Hand-over note: chain necklace with clasp

The customer sells amulets over the counter. They need a chain necklace that can be worn alone or with one amulet, and expect to take 300 a year.

**Wear and looks**
- Standard 26 inch length: 660 mm, give or take 15 mm, measured round the closed necklace pulled taut, clasp included.
- Chain no wider than 6 mm. It must drape in every direction and catch the light.
- A patterned chain, not a plain one. The pattern should repeat every 25 to 32 mm, to sit with their bracelets.
- No more than 18 g.
- Bright white metal. It is worn daily against skin and sweat, and the colour must not wear through. Nickel release must stay within the skin-contact limit, tested to EN 1811.

**Clasp**
- No more than 20 mm across, including whatever the fingers hold.
- Worked by a thumbnail with 3 N or less, and it stays shut when the chain is slack.
- No part of the necklace may come loose and get lost when it is open.
- Amulets go on and off here without tools. Their loops are wire up to 2.5 mm thick, with a clear bore of 3.5 mm or more.
- Opened about twice a day for ten years.

**Strength**
- A 27 N tug must leave no permanent stretch.
- A clumsy 20 N push at the end of the clasp's travel must not damage it.

**Display**
- The customer lays each necklace over a wooden counter block, 93 x 33 x 9 mm. Show it that way.

**Maker**
- A small workshop that makes chain by hand. It holds no precious metal, and won't cut dies or moulds for this quantity.

The designer's answer:

**1. What the tug and the thumb ask for**

The necklace must take a 27 N tug. Every link, both connectors and the clasp carry all of it. The thumb's 20 N goes into the clasp's handle and its stops. Annealed stainless yields at about 205 MPa, which is my limit wherever a weld has softened the metal.

**2. One solid metal, white all through**

Plated brass would wear through where links rub, and its plating would burn at each weld. Silver is out, because the workshop holds none. Every piece made here is solid 316 stainless steel, polished, which resists sweat.

**3. Seven short links, then one long**

- All long links, at 7.6 mm pitch, would need only about 84 links, but would turn a curve in coarse steps and show no pattern.
- All short links, at 2.9 mm pitch, would need about 221, again without a pattern.
- Mixing them gives the rhythm. Each link sits square to the next, so an odd number of short links keeps all the long ones in one plane when the chain hangs.
- Five short links repeat at 22.1 mm and nine at 33.7 mm, both outside the range. Seven give 7 x 2.9 + 7.6 = 27.9 mm.

With 22 long links and eight short ones at each end, there are 163 short links. One repeat more or fewer would miss the length.

**4. Short links: 1.0 mm wire, welded shut**

The link is 4.9 x 3.8 mm outside and 2.9 x 1.8 mm inside, with room for both neighbours. Wire of 1.2 mm in the same outline would add about 4 g and break the mass limit.

An unwelded seam puts the whole pull on one faceted leg: 27 N x 1.34 mm over 0.075 mm³, plus direct tension, is about 520 MPa. That link opens. Welded, the crown sees 13.4 N·mm / 0.098 mm³ = 137 MPa, or about 185 MPa at its inner face with the tight curve counted. Laser welding heats only the seam and needs no flux.

Four flats at 45 degrees, 2.7 mm across, catch the light and give the crossed links something to rest on. They cut 0.14 mm into the wire.

**5. Long links: flattened wire on edge**

These are 10 x 5 mm and 0.8 mm thick, so they lie flat. The 1.2 x 0.8 mm section measures 1.26 mm corner to corner and turns freely in a short link's 1.8 mm opening.

**6. A spring ring, not a toggle or a claw**

- A 20 mm toggle bar in a 14 mm ring overlaps it by 3 mm at each end when taut, but can turn end-on and slip out when the chain is slack.
- A lever claw has a body shaped in three dimensions, which calls for a mould.
- A bent tube with a sprung bolt inside needs only wire, rod and tube work.

**7. Ring size follows the amulet loops**

A 2.8 mm tube passes through a 3.5 mm loop. It is bent to a 5.7 mm centre-line radius, about two tube diameters, which is as tight as I want to coil it. That makes the ring 14.2 mm outside. The gap has parallel faces 3.1 mm apart for the 2.5 mm wire.

Under the tug the connectors pull on the inside of the C: 27 N x 5.7 mm / 1.33 mm³, plus direct tension, is about 127 MPa. A connector's eye sees 27 N x 2.05 mm / π / 0.117 mm³ = 150 MPa.

**8. Bolt, spring and stops**

The 2.0 mm bolt slides 45 degrees in a 2.2 mm bore. Closed, its nose enters the far mouth by 1.2 mm on the centre line; open, it is flush with the near mouth. The nose cone finds the mouth from up to 0.47 mm off centre. The bolt's tail reaches past the slot, so no coil can catch there.

The spring gives about 1.6 N closed and 3.6 N open. The ball sits at 9.2 mm radius, so the thumb feels 3.6 x 5.7 / 9.2 = 2.2 N before friction. A pin across the bore backs the spring. The knob's neck meets the slot's ends, which are both stops.

**9. Nothing to lose**

Three collars, 4.1 mm across, are welded to the tube. A connector's 3.3 mm eye can't pass them, so the connector between the second and third stays on the ring. The other slides round the plain half and off through the gap.

**Making, at 300 a year**

- Short links (48,900): wire bent to an oval, threaded and welded. The facets are milled on the linked strand, one run at a time, because the wider long links stand in the cutter's way.
- Long links (6,600) and connectors (600): flat wire bent and welded. Each keeps one section all round.
- Clasp body: annealed tube, filled and coiled on a mandrel, then slotted and cut. A ball pushed through sizes the bore.
- Collars: band wire closed to a ring and welded.
- Bolt: rod bent to the bore's radius, drilled and tapped in a jig; seat and cone ground.
- Knob: turned from cold-drawn bar.
- Abutment: a cut length of the short links' wire.
- All are tumbled and polished.

**Bought**

- Compression spring in 301 stainless: 0.28 mm wire, 1.9 mm outside, 19 mm free, 28 active coils.
- The mahogany counter block.

**Assembly**

1. Link, weld, facet and polish the strand.
2. Slide the second and first collars on from the bolt's mouth. Bring the captive connector and then the third collar round the plain half. Weld the collars.
3. Pass the sizing ball, weld in the abutment and polish. Hang the free connector.
4. Feed in the spring, then the bolt. The bolt is 11.5 mm long and can't enter through a 3.1 mm gap, so the C is coiled at a pitch of 2.8 mm, which offsets its ends sideways. With the bolt in, clamp its guide and true the rest flat.
5. Screw in the knob through the slot, with threadlocker.
6. Close the end links through the connectors; weld, facet and polish them.
7. Pull-test, measure and weigh, then lay the necklace over the block.

**Check against the brief**

| Target | Verdict |
|---|---|
| 660 ± 15 mm | Met: 163 x 2.9 + 22 x 7.6 + 2 x 8.1 + 8.6 = 665 mm, if links average no more than 0.05 mm over pitch |
| Chain up to 6 mm wide | Met: 5.0 mm |
| Drape | Met: every link pivots square to the next |
| Catches the light | Met: four polished flats on every short link |
| Repeat 25 to 32 mm | Met: 27.9 mm |
| Up to 18 g | Met: about 1.94 cm³ x 8.0 g/cm³ = 15.5 g |
| Colour doesn't wear through | Met: solid metal |
| Nickel release | To be tested to EN 1811: limit 0.5 µg/cm² a week |
| Clasp up to 20 mm | Met: 17.6 mm over the knob |
| Thumb force up to 3 N | To be tested: 2.2 N plus friction; past 3 N, it needs a softer spring |
| Shut when slack | Met: 1.6 N preload against the necklace's 0.15 N weight |
| Nothing loose when open | Met for the chain: one connector is captive. The knob keeps the bolt and spring in, so its threadlocker must last the opening test |
| Amulet loops | Met: 2.8 mm tube; gap just under 3.1 mm beside the first collar |
| Shown on the counter block | Met: the chain is laid over it |
| No dies or moulds | Met: wire, rod and tube are bent, and the knob is turned |
| Ten years of opening | To be tested over 7,300 openings: the spring reaches about 850 MPa, which must come down if it sags or breaks |
| 27 N tug | To be tested: estimates are below yield, if every seam is sound, but the short link's crown only by a tenth; if it stretches, its wire must be thicker |
| 20 N push | To be tested: 45 N·mm / 0.17 mm³ = 265 MPa just under the knob's shoulder, so it needs cold-drawn bar. If the shoulder doesn't share the load, the thread sees 45 / 0.07 = 640 MPa: work out that share first, or thicken the stem |

Weak spots still open:

- The workshop has no laser-welding step, and a year's links need 55,500 seams. It must be set up or bought in, as must sizing the bore with a ball.
- The bolt has 0.2 mm of play, because a tube bent this tightly doesn't stay round enough for less.
- The far mouth is slanted to the tube. The nose enters 2.1 mm at the outer lip, which takes the pull, but only 0.2 mm at the inner one. If an inward push frees it, the stroke must grow.

design.py (build123d, millimetres) builds the pieces and their assembly, and ends with product, the parts list, where each made piece names the folder of its shop programs. Its other words: bodies: what moves as one, the first standing still; joins: how the copies of a body hold; joints: a tree, each at 0 in the pose drawn; stops: copies that meet at the end of a range; springs: their two ends; order: each copy with the way it comes from, and how far; show: about six seconds of the product at work; set: formed after fitting; prop: only held or worked on; in_place: wound, tied or threaded where it sits; yearly: how many are made in a year; spec: the ratings, loads, sizes and flows of such a product; lead: screwed in along its way.

FILE: design.py
from itertools import accumulate, pairwise
from math import acos, asin, atan2, cos, degrees, radians, sin, sqrt, tan

from build123d import *


METAL = "stainless steel 316"

# Chain, 665 long with its clasp: seven short links, one long.
# Each link is laser-welded shut as it is threaded, for which the shop has no step; the linked strand is then faceted and polished
RUN, LONG_LINKS = 7, 22
WIRE_D, SHORT_L, SHORT_W, OVER_FACETS = 1.0, 4.9, 3.8, 2.7
LONG_L, LONG_W, LONG_END_R = 10, 5, 2.1
LONG_BAND, LONG_T, LONG_EDGE_R = 1.2, 0.8, 0.25

# Figure-eight connector; both tips are laser-welded to the waist, with filler wire
EYE_D, EYE_SPACING = 3.3, 4.8
EYE_BAND, EYE_W, EYE_EDGE_R = 0.8, 1.4, 0.38
EYE_PULL, EYE_SLACK = 0.1, 0.3  # drawn outward on the tube; play at the end link

# Spring ring; angles run round it from the mouth that the bolt comes out of
RING_R, TUBE_D, GAP_W = 5.7, 2.8, 3.1  # the gap's two faces are parallel
GAP = degrees(asin(GAP_W / RING_R))  # on the centre line
WALL, PLAY, BOLT_PLAY = 0.3, 0.1, 0.2  # the bolt's play allows for a bent bore
BORE = TUBE_D - 2 * WALL
COIL_PITCH, COIL_LEVEL_AT, COIL_TILT = TUBE_D, 60, 5  # the body as coiled: the bolt's guide already lies level
COLLAR_W, COLLAR_BAND, COLLAR_EDGE_R, COLLAR_BORE = 1.0, 0.6, 0.28, TUBE_D + PLAY
KNOB_AT, STROKE, KNOB_TO_COLLAR, KEEPER_AT = 18.5, 45, 11.5, 164
COLLARS_AT = (KNOB_AT - KNOB_TO_COLLAR, KNOB_AT + STROKE + KNOB_TO_COLLAR, KEEPER_AT)
BOLT_D, NOSE_AT = BORE - BOLT_PLAY, -STROKE  # drawn right back, the nose is flush with the mouth
NOSE_L, NOSE_ANGLE, TAIL, CHAMFER = 0.8, 25, 71, 0.1  # a cone leads the nose in; the tail keeps the spring beyond the slot
BALL_D, BALL_Z, NECK_D, FLANGE_D, FLANGE_T = 2.5, 2.0, 1.5, 1.8, 0.5
FLANGE_R = RING_R + TUBE_D / 2 + PLAY
SLOT_W = NECK_D + PLAY
STEM_D, STEM_PITCH, STEM_L, STEM_CHAMFER = 1.2, 0.25, 1.8, 0.15  # the knob's stem, M1.2 at its tip
SEAT_DEPTH, PILOT_L, PILOT_HOLE = 0.1, 0.9, 1.25  # its shoulder seats on a flat, and its plain length takes the bending
SEAT_R = RING_R + BOLT_D / 2 - SEAT_DEPTH
SHANK_L = FLANGE_R - SEAT_R
SPRING_D, SPRING_WIRE, SPRING_FREE, SPRING_COILS, SPRING_ARC = 1.9, 0.28, 19, 28, 155  # 1.6 N shut, 3.6 N open
ABUTMENT_D, ABUTMENT_L, ABUTMENT_HOLE = 1.0, 2.3, 1.05  # a pin across the bore, through a hole in the underside
ABUTMENT_TOP = sqrt(BORE**2 - ABUTMENT_D**2) / 2  # where it meets the far wall
SPRING_END = TAIL + SPRING_ARC
ABUTMENT_AT = SPRING_END + degrees(ABUTMENT_D / 2 / RING_R)

# Display block
BLOCK_L, BLOCK_W, BLOCK_H, BLOCK_NOSE, BLOCK_TIP_R, BLOCK_EDGE_R = 93, 33, 9, 32, 12, 1
BLOCK_TAPER_L, BLOCK_TAPER_H = 42, 6  # the underside rises toward the nose


def bow(half_l, half_w, end_r):
    """Radius and half angle of the side arc of an oval that ends in end_r."""
    side_r = ((half_l - end_r) ** 2 + half_w**2 - end_r**2) / (2 * (half_w - end_r))
    return side_r, degrees(asin((half_l - end_r) / (side_r - end_r)))


SHORT_R = (SHORT_W - WIRE_D) / 2


def make_short_link():
    with BuildPart() as link:
        with BuildSketch(mode=Mode.PRIVATE) as oval:
            SlotOverall(SHORT_L - WIRE_D, 2 * SHORT_R)
        with BuildSketch(Plane.YZ), Locations((SHORT_R, 0)):
            Circle(WIRE_D / 2)
        sweep(path=oval.wire())
        Box(2 * SHORT_L, OVER_FACETS, OVER_FACETS, rotation=(45, 0, 0), mode=Mode.INTERSECT)  # four facets
    return link.part


LONG_A, LONG_B, LONG_R = (LONG_L - LONG_BAND) / 2, (LONG_W - LONG_BAND) / 2, LONG_END_R - LONG_BAND / 2
LONG_SIDE_R, LONG_BOW = bow(LONG_A, LONG_B, LONG_R)


def make_long_link():
    with BuildPart() as link:
        with BuildLine() as oval:
            for way in (1, -1):
                CenterArc((way * (LONG_A - LONG_R), 0), LONG_R, LONG_BOW - way * 90, 180 - 2 * LONG_BOW)
                CenterArc((0, way * (LONG_B - LONG_SIDE_R)), LONG_SIDE_R, way * 90 - LONG_BOW, 2 * LONG_BOW)
        with BuildSketch(Plane.YZ), Locations((LONG_B, 0)):
            RectangleRounded(LONG_BAND, LONG_T, LONG_EDGE_R)
        sweep(path=oval.wire())
    return link.part


EYE_R = (EYE_D + EYE_BAND) / 2
EYE_START = degrees(acos(2 * EYE_R / EYE_SPACING))
EYE_ARC = int(360 - degrees(acos(EYE_D / (EYE_D + 2 * EYE_BAND))))  # each tip comes round to the waist
WAIST_L = sqrt(EYE_SPACING**2 - (2 * EYE_R) ** 2)


def make_connector():
    with BuildPart() as eight:
        with BuildLine() as wire:
            ring_eye = CenterArc((0, 0), EYE_R, EYE_START, EYE_ARC)
            chain_eye = CenterArc((EYE_SPACING, 0), EYE_R, EYE_START + 180, EYE_ARC)
            Line(ring_eye @ 0, chain_eye @ 0)
        with BuildSketch(Plane.XZ.rotated((0, 0, EYE_START))), Locations((EYE_R, 0)):
            RectangleRounded(EYE_BAND, EYE_W, EYE_EDGE_R)
        sweep(path=wire.wire())
    return eight.part


UPWARD, DOWNWARD = (Align.CENTER, Align.CENTER, Align.MIN), (Align.CENTER, Align.CENTER, Align.MAX)
SLOT_INSET = degrees(PLAY / 2 / (RING_R + BORE / 2))
SLOT_ENDS = (KNOB_AT + SLOT_INSET, KNOB_AT + STROKE - SLOT_INSET)  # the knob's neck meets them: the bolt's two stops


def slot_and_gap():
    with BuildPart() as cuts:
        with BuildSketch(Plane.XZ.rotated((0, 0, SLOT_ENDS[0]))), Locations((RING_R + TUBE_D / 2, 0)):
            Rectangle(TUBE_D, SLOT_W)
        revolve(axis=Axis.Z, revolution_arc=SLOT_ENDS[1] - SLOT_ENDS[0])
        with Locations(*[Plane.YZ.rotated((0, 0, angle)).offset(RING_R) for angle in SLOT_ENDS]):
            Cylinder(SLOT_W / 2, TUBE_D, align=UPWARD)
        Box(2 * RING_R, GAP_W, 2 * RING_R, align=(Align.MIN, Align.MAX, Align.CENTER))
    return cuts.part


def make_clasp_body():
    cuts = slot_and_gap()
    with BuildPart() as body:
        with BuildSketch(Plane.XZ), Locations((RING_R, 0)):
            Circle(TUBE_D / 2)
            Circle(BORE / 2, mode=Mode.SUBTRACT)
        revolve(axis=Axis.Z, revolution_arc=360 - GAP / 2)
        add(cuts, mode=Mode.SUBTRACT)
        with PolarLocations(RING_R, 1, ABUTMENT_AT):
            Cylinder(ABUTMENT_HOLE / 2, TUBE_D, align=DOWNWARD, mode=Mode.SUBTRACT)
    return body.part


COLLAR_R = (COLLAR_BORE + COLLAR_BAND) / 2


def make_collar():
    with BuildPart() as collar:
        with BuildSketch(Plane.XZ), Locations((COLLAR_R, 0)):
            RectangleRounded(COLLAR_BAND, COLLAR_W, COLLAR_EDGE_R)
        revolve(axis=Axis.Z)
    return collar.part


NOSE_SLOPE = tan(radians(NOSE_ANGLE))
NOSE_CONE = [(BOLT_D / 2 + (along - NOSE_L) * NOSE_SLOPE, along) for along in (0, 2 * NOSE_L)]  # radius, and distance from the tip


def make_bolt():
    tip, seat = Rot(Z=NOSE_AT) * Pos(RING_R, 0), Plane.YZ.rotated((0, 0, KNOB_AT)).offset(SEAT_R)
    with BuildPart() as bolt:
        with BuildSketch(Plane(tip * Rot(X=90))):
            Circle(BOLT_D / 2)
        revolve(axis=Axis.Z, revolution_arc=TAIL - NOSE_AT)
        chamfer(bolt.faces().filter_by(GeomType.PLANE).sort_by(Axis.Y)[-1].edges(), CHAMFER)
        with BuildSketch(Plane(tip)):
            Polygon((NOSE_CONE[1][0], 0), *reversed(NOSE_CONE), align=None)
        revolve(axis=tip.y_axis, mode=Mode.SUBTRACT)
        split(bisect_by=seat, keep=Keep.BOTTOM)
        with Locations(seat):
            CounterBoreHole(STEM_D / 2, PILOT_HOLE / 2, PILOT_L)
    return bolt.part


def make_knob():
    with BuildPart() as knob:
        with Locations((0, 0, -SHANK_L - STEM_L)):
            Cylinder(STEM_D / 2, STEM_L, align=UPWARD)
        chamfer(knob.faces().sort_by(Axis.Z)[0].edges(), STEM_CHAMFER)
        with Locations((0, 0, -SHANK_L)):
            Cylinder(NECK_D / 2, SHANK_L + BALL_Z, align=UPWARD)
        Cylinder(FLANGE_D / 2, FLANGE_T, align=UPWARD)
        with Locations((0, 0, BALL_Z)):
            Sphere(BALL_D / 2)
    return knob.part


def make_spring():
    with BuildPart() as spring:
        with BuildSketch(Plane.XZ), Locations((RING_R, 0)):
            Circle(SPRING_D / 2)
            Circle(SPRING_D / 2 - SPRING_WIRE, mode=Mode.SUBTRACT)
        revolve(axis=Axis.Z, revolution_arc=SPRING_ARC)
    return spring.part


def make_abutment():
    with BuildPart() as pin:
        Cylinder(ABUTMENT_D / 2, ABUTMENT_L, align=UPWARD)
    return pin.part


BLOCK_SIDE_R, BLOCK_BOW = bow(BLOCK_NOSE, BLOCK_W / 2, BLOCK_TIP_R)


def make_display_block():
    with BuildPart() as block:
        with BuildSketch():
            with BuildLine():
                side = Polyline((0, 0), (0, -BLOCK_W / 2), (BLOCK_L - BLOCK_NOSE, -BLOCK_W / 2))
                shoulder = JernArc(side @ 1, (1, 0), BLOCK_SIDE_R, BLOCK_BOW)
                JernArc(shoulder @ 1, shoulder % 1, BLOCK_TIP_R, 90 - BLOCK_BOW)
                mirror(about=Plane.XZ)
            make_face()
        extrude(amount=BLOCK_H)
        fillet(block.edges().group_by(Axis.Z)[-1], BLOCK_EDGE_R)
        with BuildSketch(Plane.XZ):
            Polygon((BLOCK_L - BLOCK_TAPER_L, 0), (BLOCK_L + BLOCK_TAPER_L, 0), (BLOCK_L + BLOCK_TAPER_L, 2 * BLOCK_TAPER_H), align=None)
        extrude(amount=BLOCK_W, both=True, mode=Mode.SUBTRACT)
    return block.part


# How it lies. The clasp's centre is the origin; links and pivots count from the free connector, pivot n before link n.
BLOCK = Pos(94, 47) * Rot(Z=146)
CLASP = Pos(Z=EYE_D / 2 + EYE_BAND) * Rot(Z=236)
FREE_EYE_AT, HELD_EYE_AT, HELD_EYE_SWING = 185, 147, 8
LONG_SETTLE = 22  # a long link lies so much flatter than the crossed short ones
ROUTE = {  # pivot: place
    6: (13.3, 25.8, 1.4), 13: (25.9, 46.7, 1.9), 16: (30.4, 54, 2), 17: (34.5, 59.6, 2.5), 19: (36.7, 62.7, 6.6),
    20: (37.2, 63.9, 9.1), 21: (37.9, 66, 10.5), 23: (40.8, 70.8, 11.1), 27: (50.6, 83.3, 10.7), 29: (53.8, 88.1, 10.7),
    30: (55.1, 90.6, 11), 31: (56.7, 92.1, 10.7), 32: (59.2, 92.6, 8.8), 33: (62.3, 90.8, 3.1), 34: (64, 89.5, 1.5),
    35: (65.9, 87.5, 1.4), 37: (70.4, 87.6, 1.7), 38: (71.3, 90, 1.9), 40: (69, 95.1, 1.6), 41: (69.4, 101.8, 1.6),
    42: (71, 104.1, 1.6), 45: (78.9, 104.9, 1.7), 47: (83, 101, 1.4), 48: (84.8, 98.8, 1.4), 49: (89.4, 93.2, 1.7),
    50: (90.9, 91, 1.6), 52: (89.8, 85.5, 1.6), 54: (88.4, 80.5, 1.7), 55: (85.8, 79.2, 1.6), 56: (83.5, 79.7, 2),
    57: (77.5, 80.8, 5.6), 58: (76.5, 80.7, 8.1), 59: (75.7, 79.6, 10.4), 60: (74.7, 78, 11.3), 61: (73.5, 75.6, 11),
    63: (71, 71, 10.6), 69: (57.8, 54.9, 11.1), 70: (56.9, 52.8, 10.8), 71: (56.7, 50.9, 9), 72: (56, 48.9, 7.5),
    73: (52.7, 44.2, 3.1), 75: (50.6, 39.4, 1.7), 76: (49.2, 36.9, 1.6), 86: (34.5, 8.1, 1.8), 90: (26, -5.2, 1.8),
    91: (24.5, -7.4, 1.6), 93: (19.9, -9.6, 1.5), 95: (16.4, -5.7, 1.4), 96: (16.6, -3.1, 1.4), 101: (25.8, 12.8, 1.7),
    109: (40.2, 35.9, 1.8), 111: (43.5, 40.5, 2.1), 112: (44.9, 42.9, 2.4), 113: (48.6, 49, 2.1), 114: (50, 51.3, 2.7),
    115: (50.7, 52.8, 4.7), 117: (51.5, 54.9, 9.8), 118: (52.8, 57.1, 10.7), 122: (61.5, 70.4, 10.9), 126: (67.8, 80.1, 11.2),
    127: (69.8, 82.1, 10.9), 128: (71.8, 83.1, 9.5), 129: (73.9, 84.3, 3), 130: (76.4, 84.8, 1.4), 131: (78.7, 84.9, 1.6),
    133: (83.6, 82.6, 1.4), 135: (87, 85.6, 1.6), 136: (86.1, 88.2, 1.4), 137: (82.5, 94.4, 1.4), 139: (80, 99.4, 1.5),
    140: (78.4, 101.8, 1.5), 142: (73.8, 101.7, 1.4), 143: (72.9, 99.3, 1.6), 144: (73.9, 96.7, 1.7), 145: (78.8, 91.9, 1.6),
    146: (80.7, 89.1, 1.7), 147: (79.5, 87.8, 2.1), 148: (76.4, 87.7, 2.2), 149: (74.9, 89.3, 2.3), 150: (73.9, 91.4, 2.6),
    151: (72, 92.7, 4.2), 152: (69.9, 92.3, 5.6), 153: (65, 88.1, 9.4), 154: (63.4, 86, 10.4), 155: (61.6, 83.8, 10.5),
    156: (60, 81.4, 10.5), 163: (46.5, 61.2, 10.8), 164: (45.2, 59, 10.4), 165: (44.7, 57.3, 8.4), 167: (42.7, 54.3, 4),
    168: (41.4, 52.3, 2.5), 169: (37.8, 46.2, 1.7), 170: (36.4, 43.7, 1.7), 179: (19.7, 19.1, 1.8), 183: (13.9, 9.6, 1.8),
    184: (12.5, 7.1, 1.7),
}
TWIST = {  # link: roll of the chain about itself
    0: 10, 2: 45, 10: 45, 13: 85, 16: 115, 21: 145, 24: 195, 27: 225, 30: 260, 32: 245, 34: 225, 38: 210,
    56: 240, 58: 190, 60: 220, 68: 210, 72: 265, 74: 305, 84: 315, 88: 375, 90: 400, 107: 420, 112: 470, 115: 480,
    119: 495, 125: 495, 128: 475, 130: 495, 142: 495, 144: 490, 146: 530, 150: 495, 152: 465, 154: 495, 160: 505, 162: 500,
    166: 540, 169: 570, 177: 585, 179: 615, 181: 660, 184: 710,
}


def on_ring(angle, swing=0):
    """On the tube's centre line, x outward and z along the tube."""
    return CLASP * Rot(Z=angle) * Pos(RING_R, 0) * Rot(Z=swing) * Rot(X=-90)


def smooth(knots, points):
    curve = Edge.make_spline(list(points), parameters=list(knots)).geom_adaptor()
    return lambda t: Vector(curve.Value(t))


COUNT = (LONG_LINKS + 1) * (RUN + 1) + 1  # each end has one short link more
LONGS = range(RUN + 1, COUNT - 1, RUN + 1)
SHORTS = [n for n in range(COUNT) if n not in LONGS]
ALONG = [0, *accumulate(LONG_L - 2 * LONG_BAND if n in LONGS else SHORT_L - 2 * WIRE_D for n in range(COUNT))]
EYES = [place * Pos(EYE_PULL, 0) for place in (on_ring(FREE_EYE_AT), on_ring(HELD_EYE_AT, HELD_EYE_SWING))]
FIRST, LAST = [(eye * Pos(EYE_SPACING + EYE_D / 2 - EYE_SLACK, 0)).position for eye in EYES]
chain = smooth([ALONG[n] for n in (0, *ROUTE, COUNT)], (FIRST, *ROUTE.values(), LAST))


def roll(n):
    a, b = next((a, b) for a, b in pairwise(TWIST) if n <= b)
    twist = TWIST[a] + (TWIST[b] - TWIST[a]) * (n - a) / (b - a)
    return twist - LONG_SETTLE * sin(radians(2 * twist)) if n in LONGS else twist + 90 * (n % 2)


def link_place(n):
    start, end = chain(ALONG[n]), chain(ALONG[n + 1])
    way = (end - start).normalized()
    return Pos((start + end) / 2) * Rot(Z=degrees(atan2(way.Y, way.X))) * Rot(Y=-degrees(asin(way.Z))) * Rot(X=roll(n))


COIL = Rot(Z=COIL_LEVEL_AT) * Rot(X=-COIL_TILT) * Rot(Z=-COIL_LEVEL_AT) * Pos(Z=-COIL_PITCH * COIL_LEVEL_AT / 360)

if __name__ == "__main__":
    collar, connector, short_link, long_link = make_collar(), make_connector(), make_short_link(), make_long_link()
    assembly = Compound(children=[
        BLOCK * make_display_block(),  # Display block-1
        CLASP * make_clasp_body(),  # Clasp body-1
        *[on_ring(angle) * collar for angle in COLLARS_AT],  # Collar
        CLASP * make_bolt(),  # Bolt-1
        CLASP * Rot(Z=KNOB_AT) * Pos(FLANGE_R, 0) * Rot(Y=90) * make_knob(),  # Knob-1
        CLASP * Rot(Z=TAIL) * make_spring(),  # Spring-1
        CLASP * Rot(Z=ABUTMENT_AT) * Pos(RING_R, 0, ABUTMENT_TOP - ABUTMENT_L) * make_abutment(),  # Abutment-1
        *[eye * connector for eye in EYES],  # Connector
        *[link_place(n) * short_link for n in SHORTS],  # Short link
        *[link_place(n) * long_link for n in LONGS],  # Long link
    ])

LINKS = [f"Long link-{LONGS.index(n) + 1}" if n in LONGS else f"Short link-{SHORTS.index(n) + 1}" for n in range(COUNT)]
STILL = 111
FULL_SWING, SKEW_SWING, SQUARE_WITHIN = 90, 30, 15
EYE_SWING = 45
UP, RING_AXIS = [0, 0, 1], {"at": CLASP.position, "axis": [0, 0, 1]}
STRING = ["Connector-1", *LINKS, "Connector-2"]
BODY = {copy: "rest" if copy == LINKS[STILL] else copy.lower() for copy in STRING}


def pin_link(n):
    """The short link whose end wire is the pin of pivot n."""
    return n if n == 0 or n - 1 in LONGS else n - 1


def lies_square(n):
    if n in (0, COUNT) or n in LONGS or n - 1 in LONGS:
        return False
    a, b = link_place(n - 1), link_place(n)
    return max(a.x_axis.angle_between(b.x_axis), abs(a.y_axis.angle_between(b.y_axis) - 90)) < SQUARE_WITHIN


def swivel(name, on, moves, at, axis, swing):
    return {"name": name, "type": "hinge", "on": on, "moves": moves, "at": at, "axis": axis, "range": [-swing, swing], "slack": True, "limp": True}


def link_joint(n):
    on, moves = (STRING[n + 1], STRING[n]) if n <= STILL else (STRING[n], STRING[n + 1])
    pin = link_place(pin_link(n)) * Pos((SHORT_L - WIRE_D) / 2 * (-1 if pin_link(n) == n else 1), 0)
    return swivel(f"pivot {n}", BODY[on], BODY[moves], pin.position, pin.y_axis.direction, FULL_SWING if lies_square(n) else SKEW_SWING)


def through_gap(copy, angle):
    """Comes down into the gap of the C and is slid round the ring by that angle."""
    return {"put": [copy], "turn": {**RING_AXIS, "angle": -angle}, "from": UP, "travel": 2 * TUBE_D}


SLIDE_STEPS, UNHOOKED = 12, 13
CURLS = {
    range(0, 9): ((14.3, 0.9), (27.6, 1.5), (35, 5.3), (35, 5.3)),
    range(10, 16): ((-10, -0.5), (-21.2, -0.4), (-25.3, 1.3), (-27.8, 4.3)),
    range(170, 176): ((2.5, -0.1), (2.1, -0.1), (2.6, -0.5), (2.9, -1.7)),
    range(178, COUNT + 1): ((-9.2, -1.4), (-19.5, -2.9), (-27.8, -7.2), (-27.6, -8.8)),
}


def curl(step, seconds):
    move = {}
    for stretch, (*to_gap, off) in CURLS.items():
        bend = Vector(off) if step == UNHOOKED else smooth(range(0, SLIDE_STEPS + 1, SLIDE_STEPS // 3), ((0, 0), *to_gap))(step)
        for n in stretch:
            move[f"pivot {n}"] = bend.X * sin(radians(roll(pin_link(n)))) + bend.Y * cos(radians(roll(pin_link(n))))
    return {"move": move, "seconds": seconds, "steady": True}


PULL, THUMB = 27, 20  # N: a tug on the chain; a thumbnail that forces the knob against its stop
MADE = ("Short link", "Long link", "Connector", "Clasp body", "Collar", "Bolt", "Knob", "Abutment")
M1_2, KNOB_WAY = {"d": STEM_D, "pitch": STEM_PITCH}, Vector(1, 0, 0).rotate(Axis.Z, KNOB_AT)
THREADS = {
    "Bolt": {"threads": [{**M1_2, "male": False, "from": KNOB_WAY * (SEAT_R - PILOT_L), "to": KNOB_WAY * (RING_R - BOLT_D / 2)}]},
    "Knob": {"threads": [{**M1_2, "male": True, "from": [0, 0, -SHANK_L - PILOT_L], "to": [0, 0, -SHANK_L - STEM_L]}]},
}
product = {
    "name": "Long-and-short chain necklace with spring ring",
    "yearly": 300,
    "pieces": {
        **{name: {"folder": name.lower().replace(" ", "_"), "material": METAL, "finish": "polished stainless steel",
                  "set": name == "Clasp body", **THREADS.get(name, {})} for name in MADE},
        "Spring": {"bought": f"compression spring {SPRING_WIRE} x {SPRING_D} x {SPRING_FREE}, {SPRING_COILS} active coils",
                   "material": "stainless spring steel 301", "finish": "stainless steel"},
        "Display block": {"bought": f"wooden jewellery display block {BLOCK_L} x {BLOCK_W} x {BLOCK_H}", "material": "mahogany", "finish": "mahogany", "prop": True},
    },
    "bodies": {
        "rest": ["Display block-1", LINKS[STILL]],
        **{body: [copy] for copy, body in BODY.items() if body != "rest"},
        "clasp": ["Clasp body-1", "Collar-1", "Collar-2", "Collar-3", "Abutment-1", "Spring-1"],
        "bolt": ["Bolt-1", "Knob-1"],
    },
    "joins": [
        # Laser welds, without flux, made and polished before the spring and bolt go in
        *[[copy, "Clasp body-1", "weld"] for copy in ("Collar-1", "Collar-2", "Collar-3", "Abutment-1")],
        ["Knob-1", "Bolt-1", "glue"],  # screwed to its shoulder with threadlocker; its tip stays inside the bolt
    ],

    "joints": [
        *[link_joint(n) for n in (*range(STILL, -1, -1), *range(STILL + 1, COUNT + 1))],
        swivel("clasp", "connector-2", "clasp", on_ring(HELD_EYE_AT).position, on_ring(HELD_EYE_AT).z_axis.direction, EYE_SWING),
        {"name": "bolt", "type": "hinge", "on": "clasp", "moves": "bolt", **RING_AXIS, "range": [0, STROKE]},
    ],
    "stops": [{"joint": "bolt", "at": end, "between": ["Knob-1", "Clasp body-1"]} for end in (0, STROKE)],
    "springs": [{"copy": "Spring-1", "from": ["clasp", on_ring(SPRING_END).position], "to": ["bolt", on_ring(TAIL).position]}],
    "order": [
        {"group": "clasp", "steps": [
            {"put": ["Clasp body-1"]},
            through_gap("Collar-2", COLLARS_AT[1] + GAP / 2),
            through_gap("Collar-1", COLLARS_AT[0] + GAP / 2),
            through_gap("Connector-2", HELD_EYE_AT + GAP / 2 - 360),
            through_gap("Collar-3", KEEPER_AT + GAP / 2 - 360),
            {"put": ["Abutment-1"], "from": [0, 0, -1], "travel": 2 * TUBE_D},  # once a sizing ball has passed through the bore
            through_gap("Connector-1", FREE_EYE_AT + GAP / 2 - 360),
            through_gap("Spring-1", SPRING_END + GAP / 4),  # it is fed in straight, and bends as it goes
            # Along the coil, past its raised end. The guide is then clamped in a nest, and only the plain tube behind it is trued
            {"put": ["Bolt-1"], "lead": COIL_PITCH, "at": (CLASP * COIL).position,
             "path": [(CLASP * COIL).z_axis.direction * -COIL_PITCH * (TAIL + GAP / 8) / 360, [0, 0, -2 * TUBE_D]]},
            {"put": ["Knob-1"], "from": on_ring(KNOB_AT).x_axis.direction, "travel": 2 * TUBE_D},
        ]},
        {"put": ["Display block-1"]},
        {"put": ["@clasp"], "from": UP, "travel": 2 * BLOCK_H},
        # The strand is finished at the bench; each end link is then closed through it and a connector, welded and polished.
        # Only then is the necklace laid over the block
        *[{"put": [link], "in_place": "opened"} for link in LINKS],
    ],
    "spec": {
        "work": [{"drive": "bolt", "by": "finger", "out": "bolt", "travel": STROKE}],
        "loads": [{"on": "Connector-1", "newtons": PULL, "way": EYES[0].x_axis.direction, "at": FIRST}, {"joint": "bolt", "newtons": THUMB}],
    },
    "show": [
        {"move": {"bolt": STROKE}, "seconds": 0.7},
        *[curl(step, 0.13) for step in range(1, SLIDE_STEPS + 1)],
        curl(UNHOOKED, 0.4),
        {"move": {"bolt": 0}, "seconds": 0.3},
        {"move": {"bolt": STROKE}, "seconds": 0.7},
        curl(SLIDE_STEPS, 0.4),
        *[curl(step, 0.13) for step in reversed(range(SLIDE_STEPS))],
        {"move": {"bolt": 0}, "seconds": 0.3},
    ],
}
